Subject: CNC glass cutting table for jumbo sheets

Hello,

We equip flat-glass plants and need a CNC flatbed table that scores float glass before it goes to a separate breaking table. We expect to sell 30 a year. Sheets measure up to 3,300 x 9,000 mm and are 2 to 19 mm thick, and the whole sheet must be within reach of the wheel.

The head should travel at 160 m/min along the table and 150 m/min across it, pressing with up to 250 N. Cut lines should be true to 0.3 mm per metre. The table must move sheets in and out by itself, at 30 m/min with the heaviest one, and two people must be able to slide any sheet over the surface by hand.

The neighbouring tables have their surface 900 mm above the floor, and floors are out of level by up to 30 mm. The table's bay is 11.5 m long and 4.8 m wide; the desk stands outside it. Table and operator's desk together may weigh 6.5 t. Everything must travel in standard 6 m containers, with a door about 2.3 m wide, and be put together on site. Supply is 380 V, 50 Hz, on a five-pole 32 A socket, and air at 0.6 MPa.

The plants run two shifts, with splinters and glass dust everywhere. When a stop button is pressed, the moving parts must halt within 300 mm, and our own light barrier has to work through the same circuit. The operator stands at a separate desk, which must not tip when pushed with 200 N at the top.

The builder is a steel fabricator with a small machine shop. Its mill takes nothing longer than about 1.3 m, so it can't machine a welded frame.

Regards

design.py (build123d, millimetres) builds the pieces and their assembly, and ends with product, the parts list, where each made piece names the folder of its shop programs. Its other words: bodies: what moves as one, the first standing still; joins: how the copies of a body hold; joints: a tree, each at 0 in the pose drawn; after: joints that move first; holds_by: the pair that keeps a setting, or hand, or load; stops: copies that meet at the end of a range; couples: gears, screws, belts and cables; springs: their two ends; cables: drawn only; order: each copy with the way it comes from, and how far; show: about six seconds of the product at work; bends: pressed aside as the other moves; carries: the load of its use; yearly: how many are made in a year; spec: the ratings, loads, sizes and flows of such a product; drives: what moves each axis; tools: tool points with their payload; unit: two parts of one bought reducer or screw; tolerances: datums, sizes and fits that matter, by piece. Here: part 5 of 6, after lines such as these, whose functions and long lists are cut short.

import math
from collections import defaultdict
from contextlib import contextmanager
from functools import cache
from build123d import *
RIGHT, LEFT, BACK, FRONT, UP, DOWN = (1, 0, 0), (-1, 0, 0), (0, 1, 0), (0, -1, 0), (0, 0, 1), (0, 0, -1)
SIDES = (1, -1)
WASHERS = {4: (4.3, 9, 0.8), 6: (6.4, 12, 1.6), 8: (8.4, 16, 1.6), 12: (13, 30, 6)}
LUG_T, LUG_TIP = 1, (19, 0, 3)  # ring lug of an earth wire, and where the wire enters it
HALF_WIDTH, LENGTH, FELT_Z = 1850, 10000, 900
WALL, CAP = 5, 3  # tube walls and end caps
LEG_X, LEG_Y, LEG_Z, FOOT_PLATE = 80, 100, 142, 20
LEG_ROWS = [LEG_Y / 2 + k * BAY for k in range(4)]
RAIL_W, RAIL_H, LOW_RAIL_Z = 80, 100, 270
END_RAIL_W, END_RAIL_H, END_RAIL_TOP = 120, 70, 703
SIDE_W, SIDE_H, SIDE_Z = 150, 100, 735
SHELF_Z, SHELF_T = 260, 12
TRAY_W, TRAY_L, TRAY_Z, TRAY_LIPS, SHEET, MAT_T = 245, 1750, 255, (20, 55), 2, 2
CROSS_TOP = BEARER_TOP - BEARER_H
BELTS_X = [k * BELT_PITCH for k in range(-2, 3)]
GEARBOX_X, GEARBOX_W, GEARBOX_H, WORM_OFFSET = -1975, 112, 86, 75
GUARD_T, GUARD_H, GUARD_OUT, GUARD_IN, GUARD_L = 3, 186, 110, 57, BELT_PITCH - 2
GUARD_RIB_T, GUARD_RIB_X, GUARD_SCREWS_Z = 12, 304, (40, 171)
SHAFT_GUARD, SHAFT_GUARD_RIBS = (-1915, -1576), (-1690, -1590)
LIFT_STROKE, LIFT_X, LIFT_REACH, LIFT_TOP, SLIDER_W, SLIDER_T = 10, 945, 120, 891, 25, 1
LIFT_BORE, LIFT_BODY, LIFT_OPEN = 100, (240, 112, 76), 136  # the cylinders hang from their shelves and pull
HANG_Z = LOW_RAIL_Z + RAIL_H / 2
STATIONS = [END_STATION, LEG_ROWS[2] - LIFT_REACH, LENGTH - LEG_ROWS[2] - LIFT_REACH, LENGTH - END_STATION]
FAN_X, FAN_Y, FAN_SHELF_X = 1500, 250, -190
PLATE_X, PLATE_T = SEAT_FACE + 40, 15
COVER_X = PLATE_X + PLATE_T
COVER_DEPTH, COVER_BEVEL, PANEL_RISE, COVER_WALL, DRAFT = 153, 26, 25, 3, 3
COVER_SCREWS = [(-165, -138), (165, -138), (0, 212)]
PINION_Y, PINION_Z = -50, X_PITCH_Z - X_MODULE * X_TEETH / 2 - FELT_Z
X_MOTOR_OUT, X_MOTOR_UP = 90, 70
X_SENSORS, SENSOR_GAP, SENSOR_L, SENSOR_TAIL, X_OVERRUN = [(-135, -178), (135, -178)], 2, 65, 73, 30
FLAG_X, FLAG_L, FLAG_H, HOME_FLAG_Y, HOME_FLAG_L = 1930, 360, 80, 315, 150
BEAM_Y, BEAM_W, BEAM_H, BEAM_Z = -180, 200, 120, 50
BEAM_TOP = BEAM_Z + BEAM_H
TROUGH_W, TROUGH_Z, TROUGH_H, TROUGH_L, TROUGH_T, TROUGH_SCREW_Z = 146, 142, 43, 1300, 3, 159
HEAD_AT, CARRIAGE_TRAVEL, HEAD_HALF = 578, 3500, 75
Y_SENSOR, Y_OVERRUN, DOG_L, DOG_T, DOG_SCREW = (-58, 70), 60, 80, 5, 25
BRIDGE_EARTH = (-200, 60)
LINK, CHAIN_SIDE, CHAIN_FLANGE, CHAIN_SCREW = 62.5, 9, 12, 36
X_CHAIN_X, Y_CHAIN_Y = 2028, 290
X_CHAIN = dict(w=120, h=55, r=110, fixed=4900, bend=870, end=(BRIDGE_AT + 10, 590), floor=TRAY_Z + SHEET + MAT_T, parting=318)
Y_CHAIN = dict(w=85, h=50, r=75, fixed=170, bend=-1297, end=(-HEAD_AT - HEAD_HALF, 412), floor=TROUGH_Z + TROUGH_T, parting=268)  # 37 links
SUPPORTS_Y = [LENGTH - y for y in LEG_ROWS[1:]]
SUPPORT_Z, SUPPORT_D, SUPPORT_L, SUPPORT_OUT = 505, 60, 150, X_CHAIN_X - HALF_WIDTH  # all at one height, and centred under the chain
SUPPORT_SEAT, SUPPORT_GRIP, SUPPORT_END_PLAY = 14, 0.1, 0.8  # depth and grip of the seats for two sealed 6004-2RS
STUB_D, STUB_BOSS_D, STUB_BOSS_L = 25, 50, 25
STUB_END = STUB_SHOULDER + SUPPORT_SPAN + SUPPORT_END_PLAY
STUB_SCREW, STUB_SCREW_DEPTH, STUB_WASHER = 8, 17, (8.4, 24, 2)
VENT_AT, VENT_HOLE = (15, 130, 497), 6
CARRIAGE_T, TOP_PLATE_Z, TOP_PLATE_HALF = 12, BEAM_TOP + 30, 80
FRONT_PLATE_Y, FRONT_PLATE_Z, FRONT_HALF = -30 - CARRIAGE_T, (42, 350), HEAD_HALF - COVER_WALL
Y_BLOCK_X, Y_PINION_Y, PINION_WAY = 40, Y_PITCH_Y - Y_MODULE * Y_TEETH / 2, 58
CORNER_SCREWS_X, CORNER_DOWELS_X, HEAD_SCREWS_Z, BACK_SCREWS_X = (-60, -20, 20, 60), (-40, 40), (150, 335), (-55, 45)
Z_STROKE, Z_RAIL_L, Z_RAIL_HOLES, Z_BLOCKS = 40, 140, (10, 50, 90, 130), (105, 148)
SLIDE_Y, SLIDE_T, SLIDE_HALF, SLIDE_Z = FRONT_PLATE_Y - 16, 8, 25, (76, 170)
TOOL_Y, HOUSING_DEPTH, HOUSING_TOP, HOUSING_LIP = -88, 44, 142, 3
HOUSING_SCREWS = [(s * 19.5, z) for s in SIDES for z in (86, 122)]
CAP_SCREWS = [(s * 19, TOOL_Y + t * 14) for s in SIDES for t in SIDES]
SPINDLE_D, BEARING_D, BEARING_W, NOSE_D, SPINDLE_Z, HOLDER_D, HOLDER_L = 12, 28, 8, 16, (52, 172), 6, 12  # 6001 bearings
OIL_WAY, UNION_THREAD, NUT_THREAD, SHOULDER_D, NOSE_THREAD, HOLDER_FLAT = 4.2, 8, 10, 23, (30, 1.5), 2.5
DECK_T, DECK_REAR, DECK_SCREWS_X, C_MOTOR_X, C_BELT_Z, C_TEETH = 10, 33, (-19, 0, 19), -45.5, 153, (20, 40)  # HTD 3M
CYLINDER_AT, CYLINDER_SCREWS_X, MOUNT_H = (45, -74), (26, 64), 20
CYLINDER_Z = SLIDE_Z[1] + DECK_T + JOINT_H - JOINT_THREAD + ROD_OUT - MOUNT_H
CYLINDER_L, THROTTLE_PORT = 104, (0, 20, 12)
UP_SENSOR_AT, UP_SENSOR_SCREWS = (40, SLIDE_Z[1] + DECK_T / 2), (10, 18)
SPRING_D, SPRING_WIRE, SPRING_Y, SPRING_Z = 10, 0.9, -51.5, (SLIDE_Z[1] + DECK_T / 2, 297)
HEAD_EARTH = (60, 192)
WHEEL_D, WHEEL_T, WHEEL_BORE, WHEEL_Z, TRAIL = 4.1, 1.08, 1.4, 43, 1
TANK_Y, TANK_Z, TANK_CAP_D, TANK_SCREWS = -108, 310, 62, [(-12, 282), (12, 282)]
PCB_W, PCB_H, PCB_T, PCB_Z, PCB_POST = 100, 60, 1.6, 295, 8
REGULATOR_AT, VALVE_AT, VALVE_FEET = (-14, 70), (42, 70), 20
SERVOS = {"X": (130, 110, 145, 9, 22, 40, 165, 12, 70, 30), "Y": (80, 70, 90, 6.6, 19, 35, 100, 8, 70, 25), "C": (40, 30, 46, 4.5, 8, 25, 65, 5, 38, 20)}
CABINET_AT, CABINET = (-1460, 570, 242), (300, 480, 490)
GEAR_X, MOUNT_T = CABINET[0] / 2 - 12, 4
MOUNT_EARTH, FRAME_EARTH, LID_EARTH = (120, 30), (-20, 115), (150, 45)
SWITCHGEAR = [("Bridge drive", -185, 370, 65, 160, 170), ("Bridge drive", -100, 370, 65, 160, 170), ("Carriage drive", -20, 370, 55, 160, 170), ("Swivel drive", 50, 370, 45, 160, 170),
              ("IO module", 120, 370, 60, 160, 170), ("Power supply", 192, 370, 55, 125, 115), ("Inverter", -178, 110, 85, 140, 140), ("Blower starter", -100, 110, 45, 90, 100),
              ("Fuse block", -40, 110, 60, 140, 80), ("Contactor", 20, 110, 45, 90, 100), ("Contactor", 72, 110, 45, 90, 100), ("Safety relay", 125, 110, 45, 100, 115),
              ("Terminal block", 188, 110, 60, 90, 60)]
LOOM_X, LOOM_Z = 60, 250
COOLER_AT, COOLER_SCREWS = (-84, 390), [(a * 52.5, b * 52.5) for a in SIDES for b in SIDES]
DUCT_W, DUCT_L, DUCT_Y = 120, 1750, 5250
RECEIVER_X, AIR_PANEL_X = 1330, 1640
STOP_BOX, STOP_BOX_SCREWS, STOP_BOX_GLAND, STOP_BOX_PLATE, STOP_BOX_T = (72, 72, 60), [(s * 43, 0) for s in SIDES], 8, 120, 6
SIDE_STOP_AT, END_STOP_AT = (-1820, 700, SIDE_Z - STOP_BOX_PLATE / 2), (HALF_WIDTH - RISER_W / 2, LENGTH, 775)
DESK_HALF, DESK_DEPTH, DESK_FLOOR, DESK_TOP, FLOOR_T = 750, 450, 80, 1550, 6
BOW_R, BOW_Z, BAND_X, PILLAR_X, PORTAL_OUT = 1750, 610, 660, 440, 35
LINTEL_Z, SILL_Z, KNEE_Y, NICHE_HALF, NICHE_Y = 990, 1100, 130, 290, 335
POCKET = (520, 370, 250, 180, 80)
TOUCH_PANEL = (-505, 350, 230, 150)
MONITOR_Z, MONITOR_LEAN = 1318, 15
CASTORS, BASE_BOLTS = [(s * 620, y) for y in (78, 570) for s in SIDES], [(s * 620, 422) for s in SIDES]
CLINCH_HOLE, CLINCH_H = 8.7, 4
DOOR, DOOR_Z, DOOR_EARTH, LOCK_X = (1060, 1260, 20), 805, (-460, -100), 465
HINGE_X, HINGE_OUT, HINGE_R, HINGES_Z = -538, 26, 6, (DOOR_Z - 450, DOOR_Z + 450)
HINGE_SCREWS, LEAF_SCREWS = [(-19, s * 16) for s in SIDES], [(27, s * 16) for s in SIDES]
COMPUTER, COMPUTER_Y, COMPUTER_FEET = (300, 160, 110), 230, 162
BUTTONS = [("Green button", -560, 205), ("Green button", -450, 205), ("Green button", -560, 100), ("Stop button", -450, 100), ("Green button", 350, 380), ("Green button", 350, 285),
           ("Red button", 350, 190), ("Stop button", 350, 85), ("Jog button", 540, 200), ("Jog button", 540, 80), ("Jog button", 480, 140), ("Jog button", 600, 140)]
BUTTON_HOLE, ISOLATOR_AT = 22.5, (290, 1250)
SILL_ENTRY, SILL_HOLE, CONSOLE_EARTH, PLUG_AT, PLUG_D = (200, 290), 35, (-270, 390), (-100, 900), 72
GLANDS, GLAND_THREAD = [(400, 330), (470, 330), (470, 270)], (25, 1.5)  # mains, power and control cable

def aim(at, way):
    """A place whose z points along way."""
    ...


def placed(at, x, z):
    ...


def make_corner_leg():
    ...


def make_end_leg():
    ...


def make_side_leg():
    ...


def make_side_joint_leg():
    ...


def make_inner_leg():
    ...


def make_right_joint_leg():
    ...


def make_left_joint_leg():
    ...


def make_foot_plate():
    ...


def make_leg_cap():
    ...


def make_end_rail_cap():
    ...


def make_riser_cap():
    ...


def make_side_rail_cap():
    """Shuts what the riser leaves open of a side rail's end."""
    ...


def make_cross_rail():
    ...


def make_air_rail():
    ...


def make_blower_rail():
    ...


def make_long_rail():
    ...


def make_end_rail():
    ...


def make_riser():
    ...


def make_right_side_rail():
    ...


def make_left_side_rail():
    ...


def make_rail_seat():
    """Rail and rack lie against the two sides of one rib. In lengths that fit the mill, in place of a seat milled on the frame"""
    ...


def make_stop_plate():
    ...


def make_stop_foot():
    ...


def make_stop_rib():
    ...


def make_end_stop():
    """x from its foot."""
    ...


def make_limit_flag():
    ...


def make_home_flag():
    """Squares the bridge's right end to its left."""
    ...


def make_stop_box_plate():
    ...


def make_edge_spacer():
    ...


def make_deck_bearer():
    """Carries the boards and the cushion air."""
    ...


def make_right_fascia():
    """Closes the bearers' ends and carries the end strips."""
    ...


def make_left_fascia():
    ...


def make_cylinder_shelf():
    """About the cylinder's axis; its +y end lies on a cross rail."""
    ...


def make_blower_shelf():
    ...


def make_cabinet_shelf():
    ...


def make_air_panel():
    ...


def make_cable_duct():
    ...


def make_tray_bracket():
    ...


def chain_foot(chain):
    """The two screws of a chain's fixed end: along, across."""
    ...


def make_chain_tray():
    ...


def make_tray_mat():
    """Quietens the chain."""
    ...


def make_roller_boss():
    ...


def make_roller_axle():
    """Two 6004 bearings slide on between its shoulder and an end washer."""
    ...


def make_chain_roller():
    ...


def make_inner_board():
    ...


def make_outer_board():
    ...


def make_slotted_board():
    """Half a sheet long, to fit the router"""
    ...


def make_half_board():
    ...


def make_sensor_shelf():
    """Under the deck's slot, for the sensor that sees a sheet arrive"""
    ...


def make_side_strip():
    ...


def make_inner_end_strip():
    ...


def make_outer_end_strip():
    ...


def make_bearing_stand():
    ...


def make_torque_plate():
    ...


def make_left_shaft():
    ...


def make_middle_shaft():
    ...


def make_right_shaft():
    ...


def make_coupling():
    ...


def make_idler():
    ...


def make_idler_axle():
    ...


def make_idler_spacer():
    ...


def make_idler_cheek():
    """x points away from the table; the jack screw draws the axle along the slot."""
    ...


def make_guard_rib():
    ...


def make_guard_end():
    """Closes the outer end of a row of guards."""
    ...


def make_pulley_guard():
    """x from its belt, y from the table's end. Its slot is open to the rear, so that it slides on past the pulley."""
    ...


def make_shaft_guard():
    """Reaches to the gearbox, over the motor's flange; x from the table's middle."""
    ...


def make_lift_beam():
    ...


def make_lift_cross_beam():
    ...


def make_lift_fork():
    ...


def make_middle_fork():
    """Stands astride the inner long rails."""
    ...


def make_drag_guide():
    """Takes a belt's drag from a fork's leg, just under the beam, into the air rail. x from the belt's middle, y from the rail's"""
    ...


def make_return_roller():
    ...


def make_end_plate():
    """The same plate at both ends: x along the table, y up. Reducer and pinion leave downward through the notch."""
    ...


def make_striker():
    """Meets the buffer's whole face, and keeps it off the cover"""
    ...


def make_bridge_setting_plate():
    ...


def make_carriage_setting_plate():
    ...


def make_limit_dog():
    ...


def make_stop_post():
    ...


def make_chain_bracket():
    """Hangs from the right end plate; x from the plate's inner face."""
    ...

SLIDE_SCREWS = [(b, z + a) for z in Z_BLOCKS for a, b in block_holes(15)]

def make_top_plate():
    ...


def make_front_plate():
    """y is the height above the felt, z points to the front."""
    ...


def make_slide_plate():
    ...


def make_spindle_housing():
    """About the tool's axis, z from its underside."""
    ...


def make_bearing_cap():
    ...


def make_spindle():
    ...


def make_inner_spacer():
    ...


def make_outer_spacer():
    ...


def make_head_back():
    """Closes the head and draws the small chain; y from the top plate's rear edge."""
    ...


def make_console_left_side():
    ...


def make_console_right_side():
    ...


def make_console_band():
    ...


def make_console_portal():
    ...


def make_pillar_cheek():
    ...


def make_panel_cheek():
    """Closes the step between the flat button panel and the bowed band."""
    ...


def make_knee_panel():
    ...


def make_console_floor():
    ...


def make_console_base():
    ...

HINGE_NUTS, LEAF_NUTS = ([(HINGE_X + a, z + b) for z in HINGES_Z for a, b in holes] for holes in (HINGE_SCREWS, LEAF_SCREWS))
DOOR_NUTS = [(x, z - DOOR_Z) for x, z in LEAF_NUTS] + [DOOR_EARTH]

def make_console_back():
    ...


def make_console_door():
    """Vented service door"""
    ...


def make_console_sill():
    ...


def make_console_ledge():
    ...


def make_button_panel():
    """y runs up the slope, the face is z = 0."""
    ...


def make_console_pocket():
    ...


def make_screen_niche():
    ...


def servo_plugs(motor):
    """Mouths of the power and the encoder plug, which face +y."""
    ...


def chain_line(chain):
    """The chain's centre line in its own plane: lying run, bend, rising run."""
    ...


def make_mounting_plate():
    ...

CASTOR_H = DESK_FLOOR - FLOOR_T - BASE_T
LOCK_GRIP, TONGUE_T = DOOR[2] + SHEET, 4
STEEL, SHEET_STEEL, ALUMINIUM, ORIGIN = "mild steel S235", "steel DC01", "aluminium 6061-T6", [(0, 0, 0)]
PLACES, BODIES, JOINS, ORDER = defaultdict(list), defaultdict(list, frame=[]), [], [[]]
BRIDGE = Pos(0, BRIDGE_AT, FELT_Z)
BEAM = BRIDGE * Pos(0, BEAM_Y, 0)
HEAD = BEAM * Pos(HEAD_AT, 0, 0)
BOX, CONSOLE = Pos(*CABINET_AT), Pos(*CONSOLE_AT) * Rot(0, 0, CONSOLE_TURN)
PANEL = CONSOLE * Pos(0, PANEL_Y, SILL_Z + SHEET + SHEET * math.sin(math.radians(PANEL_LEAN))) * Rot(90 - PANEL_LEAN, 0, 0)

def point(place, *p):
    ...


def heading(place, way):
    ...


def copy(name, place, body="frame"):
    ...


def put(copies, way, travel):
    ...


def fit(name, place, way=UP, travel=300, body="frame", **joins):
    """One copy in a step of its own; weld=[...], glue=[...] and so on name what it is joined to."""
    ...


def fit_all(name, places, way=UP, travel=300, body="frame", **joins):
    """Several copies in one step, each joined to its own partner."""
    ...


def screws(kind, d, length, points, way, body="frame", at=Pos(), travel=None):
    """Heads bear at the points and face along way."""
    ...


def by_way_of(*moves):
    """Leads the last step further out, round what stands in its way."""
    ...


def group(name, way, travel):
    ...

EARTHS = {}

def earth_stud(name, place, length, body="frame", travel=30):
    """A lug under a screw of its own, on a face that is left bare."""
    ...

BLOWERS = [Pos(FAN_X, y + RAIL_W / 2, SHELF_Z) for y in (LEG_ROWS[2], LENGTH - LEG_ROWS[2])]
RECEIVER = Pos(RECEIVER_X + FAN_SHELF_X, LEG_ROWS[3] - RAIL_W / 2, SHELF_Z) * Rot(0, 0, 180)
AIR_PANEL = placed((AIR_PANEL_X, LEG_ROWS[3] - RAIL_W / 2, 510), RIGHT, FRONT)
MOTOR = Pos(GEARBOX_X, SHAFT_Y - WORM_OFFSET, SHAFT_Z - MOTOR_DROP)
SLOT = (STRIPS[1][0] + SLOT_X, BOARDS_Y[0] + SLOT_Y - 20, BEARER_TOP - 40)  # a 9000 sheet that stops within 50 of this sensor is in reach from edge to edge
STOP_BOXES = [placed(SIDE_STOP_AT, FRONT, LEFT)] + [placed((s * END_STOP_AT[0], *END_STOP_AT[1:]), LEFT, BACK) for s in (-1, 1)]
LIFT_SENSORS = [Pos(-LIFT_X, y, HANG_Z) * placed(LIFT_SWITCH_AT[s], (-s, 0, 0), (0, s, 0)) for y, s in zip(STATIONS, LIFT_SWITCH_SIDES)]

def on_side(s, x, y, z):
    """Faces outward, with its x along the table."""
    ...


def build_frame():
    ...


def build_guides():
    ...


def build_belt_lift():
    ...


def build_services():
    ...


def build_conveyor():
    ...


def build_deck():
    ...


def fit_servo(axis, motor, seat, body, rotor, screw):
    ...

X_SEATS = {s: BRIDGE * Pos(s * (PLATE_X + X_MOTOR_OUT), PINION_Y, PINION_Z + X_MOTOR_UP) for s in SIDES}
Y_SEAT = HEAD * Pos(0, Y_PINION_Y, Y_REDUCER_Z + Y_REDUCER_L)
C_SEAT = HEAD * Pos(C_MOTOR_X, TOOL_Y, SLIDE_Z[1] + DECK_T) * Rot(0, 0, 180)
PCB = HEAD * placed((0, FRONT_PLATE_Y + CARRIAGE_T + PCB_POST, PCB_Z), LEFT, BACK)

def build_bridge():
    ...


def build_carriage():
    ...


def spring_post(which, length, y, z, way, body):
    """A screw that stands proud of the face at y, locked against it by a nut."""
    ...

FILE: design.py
def build_slide(face):
    on, tool = "slide", HEAD * Pos(0, TOOL_Y, 0)
    for z in Z_BLOCKS:
        fit("Slide block", face * placed((0, z, 0), BACK, UP), UP, 300, on)
    plate = HEAD * placed((0, SLIDE_Y, 0), RIGHT, FRONT)
    fit("Slide plate", plate, FRONT, 60, on)
    screws("Cap screw", 3, 8, [(*p, SLIDE_T - 3.5) for p in SLIDE_SCREWS], UP, on, plate)
    with group("swivel", FRONT, 100):
        low, rings = SLIDE_Z[0] + HOUSING_LIP, []
        housing = fit("Spindle housing", tool * Pos(0, 0, SLIDE_Z[0]), body=on)
        for z in (low, HOUSING_TOP - BEARING_W):
            put(pair := [copy("Spindle bearing outer", tool * Pos(0, 0, z), on), copy("Spindle bearing inner", tool * Pos(0, 0, z), "spindle")], UP, 80)
            JOINS.append([pair[0], housing, "press"])
            rings.append(pair[1])
            if z == low:
                put([copy("Outer spacer", tool * Pos(0, 0, z + BEARING_W), on), copy("Inner spacer", tool * Pos(0, 0, z + BEARING_W), "spindle")], UP, 80)
        fit("Bearing cap", tool * Pos(0, 0, HOUSING_TOP), UP, 40, on)
        screws("Cap screw", 3, 8, [(*p, HOUSING_TOP + CAP) for p in CAP_SCREWS], UP, on, HEAD)
        fit("Spindle", tool * Pos(0, 0, SPINDLE_Z[0]), DOWN, 120, "spindle", press=rings)
        fit("Spindle pulley", tool * Pos(0, 0, C_BELT_Z), UP, 50, "spindle")
        fit("Fine nut", tool * Pos(0, 0, C_BELT_Z + 11), UP, 30, "spindle")
        screws("Set screw", 3, 4, [(0, -10, C_BELT_Z - 4.5)], FRONT, "spindle", tool)
        put([copy("Wheel holder", tool * Pos(0, 0, SPINDLE_Z[0]), "spindle"), copy("Cutting wheel", tool * aim((0, TRAIL, WHEEL_Z), RIGHT), "wheel")], DOWN, 20)
        screws("Set screw", 3, 5, [(HOLDER_FLAT + 5, 0, SPINDLE_Z[0] + HOLDER_L / 2)], RIGHT, "spindle", tool)
    screws("Cap screw", 4, 50, [(*p, SLIDE_T + HOUSING_DEPTH) for p in HOUSING_SCREWS], UP, on, plate)
    with group("swivel drive", UP, 250):
        fit("Motor deck", tool * Pos(0, 0, SLIDE_Z[1]), body=on)
        fit_servo("Swivel", "C", C_SEAT, on, "swivel rotor", (4, 12))
        fit("Motor pulley", tool * Pos(C_MOTOR_X, 0, C_BELT_Z + 9) * Rot(0, 180, 0), DOWN, 40, "swivel rotor")
        screws("Set screw", 3, 4, [(C_MOTOR_X, -8, C_BELT_Z + 13.5)], FRONT, "swivel rotor", tool)
        spring_post("lower", 14, TOOL_Y + DECK_REAR, SPRING_Z[0], BACK, on)
    screws("Cap screw", 4, 16, [(x, SLIDE_Y - SLIDE_T / 2, SLIDE_Z[1] + DECK_T) for x in DECK_SCREWS_X], UP, on, HEAD)
    ORDER[-1].append({"put": [copy("Swivel belt", tool * Pos(C_MOTOR_X, 0, C_BELT_Z), on)], "in_place": "wound"})
    spring_post("upper", 20, FRONT_PLATE_Y, SPRING_Z[1], FRONT, "carriage")
    ORDER[-1].append({"put": [copy("Slide spring", HEAD * Pos(C_MOTOR_X, SPRING_Y, SPRING_Z[0]), "carriage")], "in_place": "threaded"})  # stretched, its loops go over the posts' heads
    fit("Oil union", tool * Pos(0, 0, SPINDLE_Z[1]), UP, 30, "spindle")


def build_chain_rollers():
    """The chain's bend moves half as far as the bridge and stops short of them; only the upper run passes over."""
    for k, y in enumerate(SUPPORTS_Y, 1):
        stub, body = on_side(1, HALF_WIDTH, y, SUPPORT_Z), f"chain roller {k}"
        with group(body, RIGHT, 100):
            roller = fit("Chain roller", middle := stub * Pos(0, 0, SUPPORT_OUT), body=body)
            for s in SIDES:
                seat = middle * aim((0, 0, s * (SUPPORT_L / 2 - SUPPORT_SEAT)), (0, 0, s))
                put([outer := copy("Idler bearing outer", seat, body), copy("Idler bearing inner", seat)], (s, 0, 0), 40)
                JOINS.append([outer, roller, "press"])
            fit("Roller axle", stub, LEFT, 200)
            fit("Axle washer", stub * Pos(0, 0, STUB_END), RIGHT, 30)
            screws("Cap screw", STUB_SCREW, 16, [(0, 0, STUB_END + STUB_WASHER[2])], UP, at=stub)  # with medium thread locker
            fit("Axle nut", stub * Pos(0, 0, STUB_BOSS_L), LEFT, 60)

def build_guards():
    """Once the belts are tight."""
    seats = lambda xs: [(x, -GUARD_OUT - GUARD_T, z) for x in xs for z in GUARD_SCREWS_Z]
    drive_end = Pos(0, 0, END_RAIL_TOP)
    for end in (drive_end, Pos(0, LENGTH, END_RAIL_TOP) * Rot(0, 0, 180)):
        for x in BELTS_X:
            place = end * Pos(x, 0, 0)
            fit("Pulley guard", place, heading(place, FRONT))
            screws("Button screw", 6, 16, seats([s * GUARD_RIB_X for s in SIDES]), FRONT, at=place)
    fit("Shaft guard", drive_end, FRONT)
    screws("Button screw", 6, 16, seats(SHAFT_GUARD_RIBS), FRONT, at=drive_end)


def build_chains_and_covers():
    for name, chain, place, under, fixed, moving in (("Bridge chain", X_CHAIN, X_CHAIN_AT, TRAY_Z, "frame", "bridge"), ("Carriage chain", Y_CHAIN, Y_CHAIN_AT, TROUGH_Z, "bridge", "carriage")):
        put([copy(name, place, fixed), copy(f"{name} loop", place, moving)], heading(place, LEFT), 100)
        screws("Cap screw", 4, 12, [(a, chain["floor"] + 4, b) for a, b in chain_foot(chain)], BACK, fixed, place)
        fit_all("Chain nut", [place * aim((a, under, b), FRONT) for a, b in chain_foot(chain)], DOWN, 20, fixed)
        screws("Cap screw", 5, 14, [(chain["end"][0] + CAP, chain["end"][1] + s * CHAIN_SCREW, 0) for s in SIDES], RIGHT, moving, place)
    for s, name in zip(SIDES, ("Right cover", "Left cover")):
        rim = BRIDGE * placed((s * COVER_X, 0, 0), (0, s, 0), (s, 0, 0))
        fit_all("Cover standoff", [rim * Pos(*p) for p in COVER_SCREWS], (s, 0, 0), 200, "bridge")
        fit(name, rim, (s, 0, 0), 300, "bridge")
        fit_all("Cover washer", [rim * Pos(*p, COVER_DEPTH) for p in COVER_SCREWS], (s, 0, 0), 40, "bridge")
        screws("Button screw", 6, 16, [(*p, COVER_DEPTH + WASHERS[6][2]) for p in COVER_SCREWS], UP, "bridge", rim)
    with group("head cover", UP, 450):
        right = fit("Right head shell", HEAD * placed((0, 0, 0), BACK, RIGHT), body="carriage")
        fit("Left head shell", HEAD * placed((0, 0, 0), FRONT, LEFT), LEFT, 100, "carriage", glue=[right])  # solvent cement
        fit("Head vent", HEAD * Pos(*VENT_AT), UP, 30, "carriage", glue=[right])
    for s in SIDES:
        seats = [(s * (HEAD_HALF + 0.05), FRONT_PLATE_Y + CARRIAGE_T / 2, z) for z in HEAD_SCREWS_Z]
        fit_all("Head washer", [HEAD * aim(p, (s, 0, 0)) for p in seats], (s, 0, 0), 20, "carriage")
        screws("Button screw", 4, 12, seats, (s, 0, 0), "carriage", HEAD * Pos(s * WASHERS[4][2], 0, 0))
    fit("Tank cap", HEAD * Pos(0, TANK_Y, TANK_Z + 170), UP, 100, "carriage")


DOOR_FACE = CONSOLE * placed((0, DESK_DEPTH + DOOR[2], DOOR_Z), RIGHT, FRONT)
LOCK = DOOR_FACE * placed((LOCK_X, 0, 0), RIGHT, DOWN)


def build_door():
    on, inside = "console door", heading(DOOR_FACE, UP)
    door = fit("Console door", DOOR_FACE, body=on)
    fit_all("Clinch nut", [DOOR_FACE * Pos(*p, SHEET) for p in DOOR_NUTS], inside, 30, on, press=[door])
    earth_stud("door", DOOR_FACE * placed((*DOOR_EARTH, SHEET + CLINCH_H), FRONT, UP), 6, on)
    put([copy("Door lock", LOCK, on), copy("Lock barrel", LOCK, "door lock")], heading(LOCK, UP), 40)
    fit("Lock nut", DOOR_FACE * Pos(LOCK_X, 0, SHEET), inside, 40, on)
    fit("Lock tongue", LOCK, inside, 20, "door lock")
    screws("Button screw", 6, 12, [(0, 0, -LOCK_GRIP - TONGUE_T)], DOWN, "door lock", LOCK)


def build_console():
    upright = lambda x: CONSOLE * placed((x, 0, 0), BACK, RIGHT)
    right, left, back, front = (heading(CONSOLE, way) for way in (RIGHT, LEFT, BACK, FRONT))
    with group("console", LEFT, 500):
        floor = fit("Console floor", CONSOLE * Pos(0, 0, DESK_FLOOR))
        fit_all("Weld nut", [CONSOLE * Pos(*p, DESK_FLOOR) for p in CASTORS[:2] + BASE_BOLTS], weld=[floor])
        knee = fit("Knee panel", CONSOLE * placed((0, KNEE_Y + SHEET, DESK_FLOOR), RIGHT, FRONT), weld=[floor])
        cheeks = fit_all("Pillar cheek", [upright(x) for x in (-BAND_X, -PILLAR_X - SHEET, PILLAR_X, BAND_X - SHEET)], front, weld=[knee])
        portal = fit("Console portal", CONSOLE, front, weld=cheeks)
        sill = fit("Console sill", CONSOLE * Pos(0, 0, SILL_Z), weld=[knee, portal])
        ledge = fit("Console ledge", CONSOLE * Pos(0, 0, SILL_Z + 2 * SHEET), weld=[sill])
        fit("Screen niche", CONSOLE * Pos(0, 0, SILL_Z + SHEET), weld=[sill])
        panel = fit("Button panel", PANEL, weld=[sill])
        fit("Console pocket", PANEL * Pos(*POCKET[:2], -POCKET[4] - SHEET), back, weld=[panel])
        cheeks = fit_all("Panel cheek", [upright(BAND_X - SHEET), upright(-BAND_X)], weld=[panel])
        sides = [fit("Console right side", upright(DESK_HALF - SHEET), right, weld=[floor]), fit("Console left side", upright(-DESK_HALF), left, weld=[floor])]
        bands = fit_all("Console band", [CONSOLE * Pos(s * (DESK_HALF - SHEET + BAND_X) / 2, 0, 0) for s in SIDES], front, weld=sides)
        JOINS.extend([band, cheek, "weld"] for band, cheek in zip(bands, cheeks))
        with group("console back", back, 300):
            rear = fit("Console back", CONSOLE, weld=sides + [floor])
            fit_all("Clinch nut", [CONSOLE * aim((x, DESK_DEPTH - SHEET, z), FRONT) for x, z in HINGE_NUTS], front, 30, press=[rear])
        fit_all("Cable gland", [CONSOLE * aim((*p, DESK_FLOOR), UP) for p in GLANDS], UP, 200)
        by_way_of(Vector(back) * 400)
        earth_stud("console", CONSOLE * placed((*CONSOLE_EARTH, DESK_FLOOR), FRONT, UP), 6, travel=200)
        by_way_of(Vector(back) * 300)
        fit("Grommet", CONSOLE * Pos(*SILL_ENTRY, SILL_Z + SHEET), UP, 50, press=[sill])
        by_way_of(Vector(front) * 500)
        fit("Console base", CONSOLE * Pos(0, 0, DESK_FLOOR - FLOOR_T), DOWN, 30)
        screws("Hex bolt", 12, 30, [(*p, CASTOR_H) for p in BASE_BOLTS], DOWN, at=CONSOLE)
        fit_all("Castor", [CONSOLE * Pos(*p) for p in CASTORS], DOWN, 40)
        fit_all("Frame nut", [CONSOLE * Pos(*p, DESK_FLOOR - FLOOR_T) for p in CASTORS[2:]], UP, 40)
        fit("Control computer", CONSOLE * Pos(0, COMPUTER_Y, DESK_FLOOR), UP, 200)
        by_way_of(Vector(back) * 400)
        screws("Cap screw", 4, 8, [(s * COMPUTER_FEET, COMPUTER_Y, DESK_FLOOR + 3) for s in SIDES], UP, at=CONSOLE, travel=200)
        by_way_of(Vector(back) * 400)
        fit("Console terminals", CONSOLE * Pos(0, 390, DESK_FLOOR), UP, 200)
        by_way_of(Vector(back) * 300)
        screws("Cap screw", 4, 8, [(s * 210, 390, DESK_FLOOR + 3) for s in SIDES], UP, at=CONSOLE, travel=200)
        by_way_of(Vector(back) * 300)
        fit("Monitor", CONSOLE * Pos(0, NICHE_Y, MONITOR_Z), front, 500)
        screws("Cap screw", 4, 8, [(a * 50, NICHE_Y + SHEET, MONITOR_Z + b * 50) for a in SIDES for b in SIDES], BACK, at=CONSOLE, travel=300)

        def through_door(place):
            """From the place, out at the service opening."""
            near = CONSOLE * Pos(math.copysign(350, (CONSOLE.inverse() * place).position.X), 330, 1250)
            by_way_of(near.position - place.position, Vector(back) * 400)

        out, behind = heading(PANEL, UP), heading(PANEL, DOWN)
        fit("Touch panel", PANEL * Pos(*TOUCH_PANEL[:2]), out)
        for seat in (PANEL * Pos(TOUCH_PANEL[0] + s * 90, TOUCH_PANEL[1], -SHEET) for s in SIDES):
            screws("Cap screw", 4, 8, ORIGIN, DOWN, at=seat, travel=50)
            through_door(seat * Pos(0, 0, -50))
        fit("Stop collar", PANEL * Pos(*BUTTONS[7][1:]), out)
        put([copy(name, PANEL * Pos(u, v, k == 7)) for k, (name, u, v) in enumerate(BUTTONS)], out, 80)
        fit("Isolator", upright(DESK_HALF) * Pos(*ISOLATOR_AT), right, 80)
        for seat in [PANEL * aim((u, v, -SHEET), DOWN) for _, u, v in BUTTONS] + [CONSOLE * aim((DESK_HALF - SHEET, *ISOLATOR_AT), LEFT)]:
            fit("Button nut", seat, heading(seat, UP), 55)
            through_door(seat * Pos(0, 0, 55))
        fit("Keyboard", CONSOLE * Pos(-50, -30, SILL_Z + 2 * SHEET), rests=[ledge])
        fit("Mouse", CONSOLE * Pos(250, -30, SILL_Z + 2 * SHEET), rests=[ledge])
        with group("console door", left, 25):
            build_door()
        by_way_of(Vector(back) * 300)
        for z in HINGES_Z:
            pin = CONSOLE * placed((HINGE_X, DESK_DEPTH + HINGE_OUT, z), RIGHT, BACK)
            put([copy("Door hinge", pin), copy("Door hinge leaf", pin, "console door")], back, 100)
            screws("Countersunk screw", 6, 35, [(*p, 0) for p in HINGE_SCREWS], UP, at=pin)
            screws("Countersunk screw", 6, 16, [(*p, 0) for p in LEAF_SCREWS], UP, "console door", pin)
    fit("Mains plug", CONSOLE * aim((*PLUG_AT, PLUG_D / 2), LEFT))


X_CHAIN_AT, Y_CHAIN_AT = placed((X_CHAIN_X, 0, 0), BACK, RIGHT), BEAM * placed((0, Y_CHAIN_Y, 0), LEFT, BACK)
for build in (build_frame, build_guides, build_services, build_belt_lift, build_conveyor, build_deck, build_bridge, build_carriage, build_chain_rollers, build_guards, build_chains_and_covers, build_console):
    build()


# ---------------------------------------------------------------- cables and hoses

CABLES = []
BEND = 3.8  # bend radius in diameters


def via(body, place, *corners):
    return [(body, Vector(point(place, *p))) for p in corners]


def cable(d, corners, finish="black rubber"):
    """Straight runs between the corners, each corner rounded."""
    (body, start), (last_body, end) = corners[0], corners[-1]
    through = [(body, start, corners[1][1] - start)]
    for (_, before), (body, corner), (_, after) in zip(corners, corners[1:], corners[2:]):
        a, b = (corner - before).normalized(), (after - corner).normalized()
        half, r = math.radians(a.get_angle(b)) / 2, BEND * d
        leg = max(r * math.tan(half), 2)
        crown = [(body, corner + (b - a).normalized() * r * (1 / math.cos(half) - 1), a + b)] if half > 0.4 else []
        through += [(body, corner - a * leg, a), *crown, (body, corner + b * leg, b)]
    through.append((last_body, end, end - corners[-2][1]))
    CABLES.append({"d": d, "finish": finish, "through": [[body, [round(v, 2) for v in p], [round(v, 4) for v in way.normalized()]] for body, p, way in through]})


AIR_HOSE, OIL_TUBE, EARTH_WIRE = "#b8322a plastic", "#e8e2c8 plastic", "#9bbf1e plastic"
RIGHT_DRIVE, LEFT_DRIVE, Y_DRIVE, C_DRIVE, IO_MODULE, SUPPLY, INVERTER, STARTER, FUSES, SECOND_CONTACTOR, CONTACTOR, SAFETY, TERMINALS = SWITCHGEAR
# The loom of the bridge chain, from the table outward: name, diameter, source.
LOOM = [("left power", 8, LEFT_DRIVE), ("left encoder", 6, LEFT_DRIVE), ("left limit", 4, IO_MODULE), ("swivel encoder", 6, C_DRIVE), ("swivel power", 6, C_DRIVE), ("carriage power", 6, Y_DRIVE),
        ("carriage encoder", 6, Y_DRIVE), ("head signals", 6, IO_MODULE), ("head air", 6, None), ("right limit", 4, IO_MODULE), ("right encoder", 6, RIGHT_DRIVE), ("right power", 8, RIGHT_DRIVE)]
LANE_GAP, RISER_Y = 0.5, 128
DUCT_X, DUCT_Z, HOP_Z = CABINET_AT[0] + LOOM_X, LOW_RAIL_Z + RAIL_H / 2 + 7, LOW_RAIL_Z + RAIL_H / 2 + 33
PCB_PLUGS = {"supply": (0, 15), "oil valve": (30, -10), "carriage limit": (16, -10), "regulator": (1, -10), "scoring valve": (-13, -10), "edge finder": (-27, -10), "slide sensor": (-41, -10)}
WORLD = Pos()


def from_unit(unit, lane, reach=70):
    """From the unit's terminals to the outside of the cabinet; the lower row's cables lie under the upper row's."""
    _, y, z, _, h, depth = unit
    x, level = LOOM_X + lane, LOOM_Z - 12 * (z < LOOM_Z)
    return via("frame", BOX, (max(x, GEAR_X - depth + 8), y, z + math.copysign(h / 2, LOOM_Z - z)), (x, y, level), (x, CABINET[1] / 2 + reach, level))


def in_ducts(lane):
    """Along the left duct and over the lip into the cross duct."""
    x, y = DUCT_X + lane, DUCT_Y - lane
    return via("frame", WORLD, (x, 1500, DUCT_Z), (x, 5070, DUCT_Z), (x, 5140, HOP_Z), (x, y, HOP_Z), (DUCT_X + 140, y, HOP_Z), (DUCT_X + 240, y, DUCT_Z))


def in_chain(chain, place, fixed, moving, across):
    line, low = chain_line(chain), chain["floor"] + chain["h"] / 2
    lying, bend = chain["fixed"] - chain["bend"], line.edges().filter_by(GeomType.CIRCLE)[0].length
    stations = [line.position_at((lying + bend * k / 6) / line.length) for k in range(7)] + [line.position_at(1)]
    return via(fixed, place, (chain["fixed"] + 60, low, across)) + via(moving, place, *[(p.X, p.Y, across) for p in stations])


def to_plug(body, seat, motor, kind, reach):
    x, y, z = servo_plugs(motor)[kind == "encoder"]
    return via(body, seat, (x, y + reach, z), (x, y, z))


SENSOR_END, PAST_REDUCER = FLAG_X + SENSOR_GAP + SENSOR_TAIL, PLATE_X + X_MOTOR_OUT + 48


def round_reducer(s, start):
    """To the front switch of an end plate."""
    y, z = X_SENSORS[0]
    return via("bridge", BRIDGE, (*start, z), (s * PAST_REDUCER, start[1], z), (s * PAST_REDUCER, y, z), (s * SENSOR_END, y, z))


def at_board(name, reach):
    return via("carriage", PCB, (*PCB_PLUGS[name], PCB_T), (*PCB_PLUGS[name], reach))


def in_head(name, y):
    """From the small chain's end to where the line is used."""
    z, (axis, kind) = Y_CHAIN["end"][1], name.split()
    on = lambda *corners: via("carriage", HEAD, *corners)
    if axis == "carriage":
        return on((HEAD_HALF - 12, y, z)) + to_plug("carriage", Y_SEAT, "Y", kind, y - Y_PINION_Y - servo_plugs("Y")[0][1])
    if axis == "swivel":
        x = C_MOTOR_X + (0 if kind == "power" else -7)
        return on((x, y, z), (x, 60, z), (x, -120, z - 15)) + via("slide", HEAD, (x, -149, 350)) + to_plug("slide", C_SEAT, "C", kind, 25 if kind == "encoder" else 32)
    if kind == "air":
        return on((54, y, z), (54, 76, z), (54, 76, 345), (*REGULATOR_AT, 345), (*REGULATOR_AT, TOP_PLATE_Z + CARRIAGE_T + 82))
    return on((47, y, z), (47, 50, z), (0, 20, 385)) + at_board("supply", 42)[::-1]


def lay_loom():
    edge = -(sum(d + LANE_GAP for _, d, _ in LOOM) - LANE_GAP) / 2
    plug_y, (limit_y, limit_z) = PINION_Y + servo_plugs("X")[0][1], X_SENSORS[1]
    for k, (name, d, unit) in enumerate(LOOM):
        across, edge = edge + d / 2, edge + d + LANE_GAP
        (where, kind), x, y = name.split(), X_CHAIN_X + across, DUCT_Y + across
        on = lambda *corners: via("bridge", BRIDGE, *corners)
        tank = point(RECEIVER, FAN_SHELF_X - 150, FAN_Y - 100, 150)
        way = from_unit(unit, -across) + in_ducts(-across) if unit else via("frame", WORLD, tank, (tank[0], y, tank[2]), (1700, y, DUCT_Z))
        way += via("frame", WORLD, (x, y, DUCT_Z), (x, DUCT_Y - 120, DUCT_Z)) + in_chain(X_CHAIN, X_CHAIN_AT, "frame", "bridge", across) + on((x, RISER_Y, X_CHAIN["end"][1] - FELT_Z))
        if where == "right":
            way += on((x, RISER_Y, limit_z)) + round_reducer(1, (x, RISER_Y - 40)) if kind == "limit" else on((x, RISER_Y, 0)) + to_plug("bridge", X_SEATS[1], "X", kind, RISER_Y - plug_y - 30 * (kind == "power"))
        elif where == "left":
            lane, arch, floor = 30 + 7.5 * k, RISER_Y - 40 + 20 * k, Y_CHAIN["floor"] + 4.5
            way += on((x, RISER_Y, -35), (x + 6, lane, 90), (x + 6, lane, 177), (1900, lane, floor), (-1200, lane, floor), (-1500, arch, floor), (-1640, arch, floor), (-1780, arch, 255), (-1870, arch, 255), (-PLATE_X, arch, 190))
            way += on((-2045, arch, 180), (-2045, limit_y, limit_z), (-SENSOR_END, limit_y, limit_z)) if kind == "limit" else to_plug("bridge", X_SEATS[-1], "X", kind, arch - plug_y)
        else:
            # Each line turns back in the trough, and climbs over the next into the small chain.
            j = 8 - k
            lane, turn, across = 29 + 6.5 * j, -780 + 85 * j, 6.5 * (j - 2.5)
            back = BEAM_Y + Y_CHAIN_Y + across
            way += on((x, RISER_Y, -35), (x, lane, 90), (x, lane, 190), (1890, lane, 158), (turn, lane, 158), (turn, back, 158), (turn + 60, back, Y_CHAIN["floor"] + Y_CHAIN["h"] / 2))
            way += in_chain(Y_CHAIN, Y_CHAIN_AT, "bridge", "carriage", across) + in_head(name, Y_CHAIN_Y + across)
        cable(d, way, "black rubber" if unit else AIR_HOSE)
    cable(4, round_reducer(-1, (-SENSOR_END, limit_y)))  # the left pair shares one four-core lead


def wire_head():
    on = lambda *corners: via("carriage", HEAD, *corners)
    top, over = TOP_PLATE_Z + CARRIAGE_T, FRONT_PLATE_Z[1] + 12
    (rx, ry), (vx, vy) = REGULATOR_AT, VALVE_AT
    cable(3, at_board("oil valve", 22) + on((-30, 0, over), (-30, -56, over), (-30, -56, 290), (-30, TANK_Y, 290), (-11, TANK_Y, 290)))
    cable(3, at_board("carriage limit", 30) + on((Y_SENSOR[0], 30, 285), (*Y_SENSOR, 285), (*Y_SENSOR, BEAM_TOP + DOG_T + SENSOR_GAP + SENSOR_TAIL)))
    cable(3, at_board("regulator", 30) + on((rx, 35, 280), (rx, ry - 18, 280)))
    cable(3, at_board("scoring valve", 30) + on((vx, 35, 265), (vx, vy - 16, 265)))
    cable(3, at_board("edge finder", 22) + on((65, 0, over), (65, -102, over), (65, -102, 112), (65, FRONT_PLATE_Y - 20, 112)))
    cable(4, on((rx + 14, ry, top + 28), (vx - 9, vy, top + 28)), AIR_HOSE)
    port = (CYLINDER_AT[0], CYLINDER_AT[1] + THROTTLE_PORT[1], CYLINDER_Z + MOUNT_H + CYLINDER_L + THROTTLE_PORT[2])
    cable(4, on((port[0], vy - 10, top + 64), (port[0], vy - 10, port[2]), port), AIR_HOSE)
    y, z = FRONT_PLATE_Y - 5, UP_SENSOR_AT[1] + 14
    cable(3, at_board("slide sensor", 22) + on((68, 0, over - 5), (68, -97, over - 5), (68, -97, z), (68, y, z), (UP_SENSOR_AT[0] + 6, y, z)))
    cable(3, on((0, TANK_Y, TANK_Z - CAP - 30), (0, TANK_Y, 262), (0, -148, 258)) + via("slide", HEAD, (30, -148, 244), (30, -120, 232), (0, TOOL_Y, 224), (0, TOOL_Y, SPINDLE_Z[1] + 32)), OIL_TUBE)


def wire_table():
    on = lambda *corners: via("frame", WORLD, *corners)
    outside, level = CABINET_AT[1] + CABINET[1] / 2 + 70, CABINET_AT[2] + LOOM_Z
    cable(9, from_unit(INVERTER, -54) + on((GEARBOX_X + 105, outside, level - 12)) + via("frame", MOTOR, (105, 145, -190), (105, -45, -125), (45, -105, -115), (-105, -105, -115), (-105, -50, -115)))
    # The three stop buttons in series; their cable is clipped under the left side rail and along the rear end rail.
    gland_z = STOP_BOX_T + STOP_BOX[2] / 2
    into = lambda k, side, drop: via("frame", STOP_BOXES[k], (side * STOP_BOX_GLAND, -STOP_BOX[1] / 2 - drop, gland_z), (side * STOP_BOX_GLAND, -6, gland_z))
    x, low, under = SIDE_STOP_AT[0] - gland_z, END_STOP_AT[2] - STOP_BOX[1] / 2 - 60, SIDE_Z - 3.5
    cable(6, from_unit(SAFETY, -64, 52) + on((x, outside - 18, level - 12)) + into(0, 1, 150))
    cable(6, into(0, -1, 50)[::-1] + on((x, SIDE_STOP_AT[1] + 100, 590), (x, SIDE_STOP_AT[1] + 100, under), (x, LENGTH - 60, under), (x, LENGTH + 36, low)) + into(1, 1, 60))
    cable(6, into(1, -1, 60)[::-1] + on((-1650, LENGTH + 4, low), (1650, LENGTH + 4, low)) + into(2, 1, 60))
    # The four lift sensors in series.
    x = -760

    def drop(k, s):
        corner, end = (point(LIFT_SENSORS[k], 2 * s, -12, out) for out in (26 - 2 * s, 6))
        return on((x, corner[1], DUCT_Z), (x, *corner[1:]), corner, end)

    cable(4, from_unit(IO_MODULE, -64, 95) + on((DUCT_X - 64, outside + 25, DUCT_Z), (x, outside + 25, DUCT_Z)) + drop(0, -1))
    for k in range(3):
        hop = on((x, DUCT_Y - 160, DUCT_Z), (x, DUCT_Y - 80, HOP_Z), (x, DUCT_Y + 80, HOP_Z), (x, DUCT_Y + 400, DUCT_Z)) * (k == 1)
        cable(4, drop(k, 1)[::-1] + hop + drop(k + 1, -1))
    cable(4, from_unit(IO_MODULE, 53) + on((DUCT_X + 53, outside, CROSS_TOP - 5), (SLOT[0], outside, CROSS_TOP - 5), (*SLOT[:2], CROSS_TOP - 5), (*SLOT[:2], SLOT[2] - 34)))
    rail, x = LEG_ROWS[2] + 60, FAN_X - 410
    near = on((DUCT_X + 53, 1500, DUCT_Z), (DUCT_X + 53, rail - 130, DUCT_Z), (DUCT_X + 53, rail - 60, HOP_Z), (DUCT_X + 53, rail, HOP_Z), (DUCT_X + 300, rail, DUCT_Z), (x, rail, DUCT_Z))
    far = in_ducts(-44) + on((x - 140, DUCT_Y + 44, DUCT_Z), (x - 60, DUCT_Y + 44, HOP_Z), (x, DUCT_Y + 44, HOP_Z), (x, DUCT_Y + 400, DUCT_Z))
    for place, lane, way in zip(BLOWERS, (53, -44), (near, far)):
        cable(8, from_unit(STARTER, lane) + way + via("frame", place, (-410, FAN_Y, DUCT_Z - SHELF_Z), (-410, FAN_Y, 265), (-332, FAN_Y, 265)))
    for lane, x, height in ((42, -200, -90), (46.5, -230, 90)):
        rise = on((AIR_PANEL_X + x, DUCT_Y - lane, DUCT_Z), (AIR_PANEL_X + x, DUCT_Y - lane, point(AIR_PANEL, 0, height)[2] + 8))
        cable(4, from_unit(IO_MODULE, lane) + in_ducts(lane) + rise + via("frame", AIR_PANEL, (x, height + 8, 25), (-35, height + 8, 25)))
    panel = lambda *corners: via("frame", AIR_PANEL, *corners)
    cable(8, panel((-35, 104, 45), (-210, 104, 45), (-210, 104, FAN_Y)) + via("frame", RECEIVER, (FAN_SHELF_X - 100, FAN_Y, 250)), AIR_HOSE)
    cable(8, panel((-115, -100, FAN_Y - 100), (-115, -100, 95), (-20, -90, 95), (-20, -90, 40 + WALL)), AIR_HOSE)
    # Two lines from the valve, one to each half of the table, feed the rod sides of all eight cylinders, and the lift sinks by its weight. The push-in tees at their ports are left out
    port_x, port_z, trunk = LIFT_X - LIFT_BODY[0] / 2, HANG_Z - 55, 700
    branch = lambda k, s: on((port_x, STATIONS[k] + s * 35, port_z), (port_x - 40, STATIONS[k] + s * 35, port_z), (trunk, STATIONS[k] + s * 35, DUCT_Z))
    from_valve = lambda x, y: panel((x, -108, 25)) + on((AIR_PANEL_X + x, y, DUCT_Z), (trunk, y, DUCT_Z))
    over_duct = on((trunk, DUCT_Y - 160, DUCT_Z), (trunk, DUCT_Y - 80, HOP_Z), (trunk, DUCT_Y + 80, HOP_Z), (trunk, DUCT_Y + 400, DUCT_Z))
    cable(8, from_valve(20, LEG_ROWS[3] - 72) + on((trunk, LEG_ROWS[2] + 60, DUCT_Z + 9)) + branch(1, 1)[::-1], AIR_HOSE)
    cable(8, from_valve(5, LEG_ROWS[3] - 60) + over_duct + branch(2, -1)[::-1], AIR_HOSE)
    for k in (0, 2):
        cable(8, branch(k, 1) + branch(k + 1, -1)[::-1], AIR_HOSE)
    on_rail = lambda y, s: [(port_x, y + s * 20, port_z), (port_x - 40, y + s * 20, port_z), (trunk, y + s * 20, DUCT_Z), (trunk - 50, y + s * 20, DUCT_Z), (trunk - 110, y + s * LIFT_REACH, DUCT_Z)]
    past_legs = lambda y: [(LIFT_X, y - LIFT_BODY[1] / 2, port_z), (LIFT_X, y - 100, port_z), (trunk, y - 100, port_z), (LEG_X + 60, y - 100, DUCT_Z)]
    for half in (on_rail(STATIONS[0], 1), past_legs(STATIONS[1]), past_legs(STATIONS[2]), on_rail(STATIONS[3], -1)):
        cable(8, on(*half, *[(-x, b, z) for x, b, z in half[::-1]]), AIR_HOSE)


def wire_cabinet():
    def terminal(unit, end, side):
        _, y, z, _, h, depth = unit
        return GEAR_X - depth + 4, y + 4 * side, z + end * (h / 2 - 16)

    drives = SWITCHGEAR[:4]
    power = [(TERMINALS, CONTACTOR, -1, -1), (CONTACTOR, SECOND_CONTACTOR, 1, 1), (SECOND_CONTACTOR, FUSES, -1, -1), (FUSES, STARTER, 1, 1), (FUSES, INVERTER, 1, 1)] + [(FUSES, drive, 1, -1) for drive in drives]
    control = [(TERMINALS, SUPPLY, 1, -1), (SUPPLY, SAFETY, 1, 1), (SAFETY, CONTACTOR, -1, -1), (SAFETY, SECOND_CONTACTOR, -1, -1), (SUPPLY, IO_MODULE, 1, 1), (IO_MODULE, TERMINALS, -1, 1),
               (SAFETY, TERMINALS, 1, 1), (IO_MODULE, INVERTER, -1, -1), (IO_MODULE, STARTER, -1, -1), (SAFETY, IO_MODULE, 1, -1)]
    stop = [(SAFETY, unit, 1, -1) for unit in drives + [INVERTER]] + [(IO_MODULE, drive, -1, 1) for drive in drives[:2]]
    bus = [(a, b, 1, 1) for a, b in zip(drives, SWITCHGEAR[1:])]
    for k, (a, b, a_end, b_end) in enumerate(power + control + stop + bus):
        side = math.copysign(1, b[1] - a[1])
        p, q, x = terminal(a, a_end, side), terminal(b, b_end, -side), -54 - 2.8 * k
        cable(5.5 if k < len(power) else 4, via("frame", BOX, p, (x, *p[1:]), (x, *q[1:]), q))
    p, (x, z) = terminal(SUPPLY, -1, -3), COOLER_AT
    cable(3, via("frame", BOX, p, (-45, *p[1:]), (-45, p[1], z), (x, p[1], z), (x, CABINET[1] / 2 - SHEET - 25, z)))
    for x, y in ((-45, TERMINALS[1] + 8), (-95, TERMINALS[1] - 16)):
        cable(10, via("frame", BOX, (x, CABINET[1] / 2 - SHEET, 120), (x, y, 120), (GEAR_X - TERMINALS[5], y, 120)))


def wire_console():
    on = lambda *corners: via("frame", CONSOLE, *corners)
    strip = lambda x, y: on((x, y, 300), (x, y, DESK_FLOOR + 50))
    for k, (u, v, tail) in enumerate([(u, v, (k == 7) - 45) for k, (_, u, v) in enumerate(BUTTONS)] + [(*TOUCH_PANEL[:2], 0)]):
        y = 364 + 4.2 * k
        cable(4, via("frame", PANEL, (u, v, tail), (u, v, -75)) + on((u, y, 1060 - 12 * k)) + strip(u / 5, y))
    (x, y), ledge = SILL_ENTRY, SILL_Z + 2 * SHEET
    port = lambda a: on((a, COMPUTER_Y + 55, 300), (a, COMPUTER_Y + 55, DESK_FLOOR + COMPUTER[2]))
    for a in (-135, -45):  # the computer's mains lead and its fieldbus
        cable(7, port(a)[::-1] + strip(a, 375))
    cable(7, on((40, y, MONITOR_Z - 70), (40, y, 1180), (x, y + 7, 1180), (x, y + 7, 1000)) + port(40))
    cable(4, on((20, y - 9, MONITOR_Z - 70), (20, y - 9, 1165), (x, y - 9, 1165), (x, y - 9, 1000)) + strip(0, 400))
    cable(3, on((150, 40, ledge + 7), (150, 70, ledge + 2), (x - 6, 120, ledge + 1), (x - 6, 220, ledge + 1), (x - 6, y - 4, ledge + 12), (x - 6, y - 4, 1000)) + port(90))
    cable(3, on((250, 22.5, ledge + 7), (250, 70, ledge + 2), (x + 6, 120, ledge + 1), (x + 6, 220, ledge + 1), (x + 6, y - 4, ledge + 12), (x + 6, y - 4, 1000)) + port(120))
    (x, y), (switch_y, switch_z), tail = GLANDS[0], ISOLATOR_AT, DESK_HALF - 45
    cable(14, on((*PLUG_AT, PLUG_D / 2), (x, PLUG_AT[1], 8), (x, y, 8), (x, y, 1100), (x, switch_y, switch_z), (tail, switch_y, switch_z)))
    cable(14, on((tail + 14, switch_y, switch_z - 10), (tail + 14, switch_y, 900)) + strip(180, 405))
    for k, (x, y) in enumerate(GLANDS[1:]):  # power, then 24 V, stop circuit and fieldbus
        across, back, low = -45 - 50 * k, 680 - 50 * k, 8 - CABINET_AT[2]
        socket = via("frame", BOX, (-700, back, low), (across, back, low), (across, 460, 120), (across, CABINET[1] / 2 + 30, 120))
        cable(14, strip(155 - 25 * k, 372)[::-1] + on((x, y, 300), (x, y, 8), (x + 600, y, 8)) + socket)


def wire_earths():
    """6 mm2, as the phases, in cabinet and console. Bridge and head are bonded to the earth terminals of their servos."""
    def from_lug(name, reach):
        return via(*EARTHS[name], LUG_TIP, (reach, *LUG_TIP[1:]))

    bar, y = GEAR_X - TERMINALS[5], TERMINALS[1]
    inside = lambda *corners: via("frame", BOX, *corners)
    cable(5.5, from_lug("mounting plate", y - MOUNT_EARTH[0]) + inside((bar - 30, y, MOUNT_EARTH[1]), (bar - 30, y, 100), (bar, y, 100)), EARTH_WIRE)
    cable(5.5, from_lug("frame", y + 12 - FRAME_EARTH[1]) + inside((FRAME_EARTH[0], y + 12, 100), (bar, y + 12, 100)), EARTH_WIRE)
    cable(5.5, from_lug("lid", y + 22 - LID_EARTH[0]) + inside((10, y + 22, LID_EARTH[1]), (10, y + 22, 100), (bar, y + 22, 100)), EARTH_WIRE)
    x, y = CONSOLE_EARTH
    strip = lambda b, z: via("frame", CONSOLE, (-190, b, z), (-190, b, DESK_FLOOR + 50))
    cable(5.5, from_lug("console", 50) + via("frame", CONSOLE, (x, y - 50, 170)) + strip(y - 15, 170), EARTH_WIRE)
    cable(5.5, from_lug("door", 60) + via("frame", CONSOLE, (DOOR_EARTH[0], DESK_DEPTH - 15, 260)) + strip(y + 15, 260), EARTH_WIRE)
    y, z = BRIDGE_EARTH
    for s, side in zip(SIDES, ("right", "left")):
        x = s * (PLATE_X + X_MOTOR_OUT)
        cable(3, from_lug(f"{side} end plate", 40) + via("bridge", BRIDGE, (x, y + 40, z), (x, PINION_Y - SERVOS["X"][0] / 2, z)), EARTH_WIRE)
    x, y = HEAD_EARTH
    cable(3, from_lug("head", 40) + via("carriage", HEAD, (x - 40, y, 345), (x - 40, Y_PINION_Y + SERVOS["Y"][0] / 2, 345)), EARTH_WIRE)


for lay in (lay_loom, wire_head, wire_table, wire_cabinet, wire_console, wire_earths):
    lay()


def copies(name, piece):
    return [place * piece for place in PLACES[name]]


if __name__ == "__main__":
    assembly = Compound(children=[
        *copies("Corner leg", make_corner_leg()),  # Corner leg
        *copies("End leg", make_end_leg()),  # End leg
        *copies("Side leg", make_side_leg()),  # Side leg
        *copies("Side joint leg", make_side_joint_leg()),  # Side joint leg
        *copies("Inner leg", make_inner_leg()),  # Inner leg
        *copies("Right joint leg", make_right_joint_leg()),  # Right joint leg
        *copies("Left joint leg", make_left_joint_leg()),  # Left joint leg
        *copies("Foot plate", make_foot_plate()),  # Foot plate
        *copies("Leg cap", make_leg_cap()),  # Leg cap
        *copies("End rail cap", make_end_rail_cap()),  # End rail cap
        *copies("Riser cap", make_riser_cap()),  # Riser cap
        *copies("Cross rail", make_cross_rail()),  # Cross rail
        *copies("Air rail", make_air_rail()),  # Air rail
        *copies("Blower rail", make_blower_rail()),  # Blower rail
        *copies("Long rail", make_long_rail()),  # Long rail
        *copies("End rail", make_end_rail()),  # End rail

        *copies("Riser", make_riser()),  # Riser
        *copies("Right side rail", make_right_side_rail()),  # Right side rail
        *copies("Left side rail", make_left_side_rail()),  # Left side rail
        *copies("Side rail cap", make_side_rail_cap()),  # Side rail cap
        *copies("Stop plate", make_stop_plate()),  # Stop plate
        *copies("Stop box plate", make_stop_box_plate()),  # Stop box plate
        *copies("Edge spacer", make_edge_spacer()),  # Edge spacer
        *copies("Deck bearer", make_deck_bearer()),  # Deck bearer
        *copies("Right fascia", make_right_fascia()),  # Right fascia
        *copies("Left fascia", make_left_fascia()),  # Left fascia
        *copies("Cylinder shelf", make_cylinder_shelf()),  # Cylinder shelf
        *copies("Blower shelf", make_blower_shelf()),  # Blower shelf
        *copies("Cabinet shelf", make_cabinet_shelf()),  # Cabinet shelf
        *copies("Tray bracket", make_tray_bracket()),  # Tray bracket
        *copies("Roller boss", make_roller_boss()),  # Roller boss
        *copies("Sensor shelf", make_sensor_shelf()),  # Sensor shelf
        *copies("Bearing stand", make_bearing_stand()),  # Bearing stand
        *copies("Torque plate", make_torque_plate()),  # Torque plate
        *copies("Idler cheek", make_idler_cheek()),  # Idler cheek
        *copies("Guard rib", make_guard_rib()),  # Guard rib
        *copies("Guard end", make_guard_end()),  # Guard end
        *copies("Pulley guard", make_pulley_guard()),  # Pulley guard
        *copies("Shaft guard", make_shaft_guard()),  # Shaft guard
        *copies("Lift beam", make_lift_beam()),  # Lift beam
        *copies("Lift cross beam", make_lift_cross_beam()),  # Lift cross beam
        *copies("Lift fork", make_lift_fork()),  # Lift fork
        *copies("Middle fork", make_middle_fork()),  # Middle fork
        *copies("Air panel", make_air_panel()),  # Air panel
        *copies("Head back", make_head_back()),  # Head back
        *copies("Limit flag", make_limit_flag()),  # Limit flag
        *copies("Home flag", make_home_flag()),  # Home flag
        *copies("Cable duct", make_cable_duct()),  # Cable duct
        *copies("Chain bracket", make_chain_bracket()),  # Chain bracket
        *copies("Console band", make_console_band()),  # Console band
        *copies("Button panel", make_button_panel()),  # Button panel
        *copies("Panel cheek", make_panel_cheek()),  # Panel cheek
        *copies("Console floor", make_console_floor()),  # Console floor
        *copies("Chain tray", make_chain_tray()),  # Chain tray
        *copies("Tray mat", make_tray_mat()),  # Tray mat
        *copies("Console left side", make_console_left_side()),  # Console left side
        *copies("Console right side", make_console_right_side()),  # Console right side
        *copies("Knee panel", make_knee_panel()),  # Knee panel
        *copies("Console back", make_console_back()),  # Console back
        *copies("Console door", make_console_door()),  # Console door
        *copies("Console pocket", make_console_pocket()),  # Console pocket
        *copies("Console portal", make_console_portal()),  # Console portal
        *copies("Pillar cheek", make_pillar_cheek()),  # Pillar cheek
        *copies("Console sill", make_console_sill()),  # Console sill
        *copies("Console ledge", make_console_ledge()),  # Console ledge
        *copies("Screen niche", make_screen_niche()),  # Screen niche
        *copies("Console base", make_console_base()),  # Console base
        *copies("Mounting plate", make_mounting_plate()),  # Mounting plate
        *copies("Limit dog", make_limit_dog()),  # Limit dog
        *copies("Rail seat", make_rail_seat()),  # Rail seat
        *copies("Drag guide", make_drag_guide()),  # Drag guide
        *copies("Bridge setting plate", make_bridge_setting_plate()),  # Bridge setting plate
        *copies("Carriage setting plate", make_carriage_setting_plate()),  # Carriage setting plate
        *copies("Striker", make_striker()),  # Striker
        *copies("End stop", make_end_stop()),  # End stop
        *copies("Stop foot", make_stop_foot()),  # Stop foot
        *copies("Stop rib", make_stop_rib()),  # Stop rib
        *copies("Inner board", make_inner_board()),  # Inner board
        *copies("Outer board", make_outer_board()),  # Outer board
        *copies("Slotted board", make_slotted_board()),  # Slotted board
        *copies("Half board", make_half_board()),  # Half board
        *copies("Side strip", make_side_strip()),  # Side strip
        *copies("Inner end strip", make_inner_end_strip()),  # Inner end strip
        *copies("Outer end strip", make_outer_end_strip()),  # Outer end strip
        *copies("Left shaft", make_left_shaft()),  # Left shaft
        *copies("Middle shaft", make_middle_shaft()),  # Middle shaft
        *copies("Right shaft", make_right_shaft()),  # Right shaft
        *copies("Coupling", make_coupling()),  # Coupling
        *copies("Idler axle", make_idler_axle()),  # Idler axle
        *copies("Idler spacer", make_idler_spacer()),  # Idler spacer
        *copies("Roller axle", make_roller_axle()),  # Roller axle
        *copies("Spindle", make_spindle()),  # Spindle
        *copies("Inner spacer", make_inner_spacer()),  # Inner spacer
        *copies("Outer spacer", make_outer_spacer()),  # Outer spacer
        *copies("Return roller", make_return_roller()),  # Return roller
        *copies("Chain roller", make_chain_roller()),  # Chain roller
        *copies("Idler", make_idler()),  # Idler
        *copies("End plate", make_end_plate()),  # End plate
        *copies("Stop post", make_stop_post()),  # Stop post
        *copies("Top plate", make_top_plate()),  # Top plate
        *copies("Front plate", make_front_plate()),  # Front plate
        *copies("Slide plate", make_slide_plate()),  # Slide plate
        *copies("Spindle housing", make_spindle_housing()),  # Spindle housing
        *copies("Bearing cap", make_bearing_cap()),  # Bearing cap
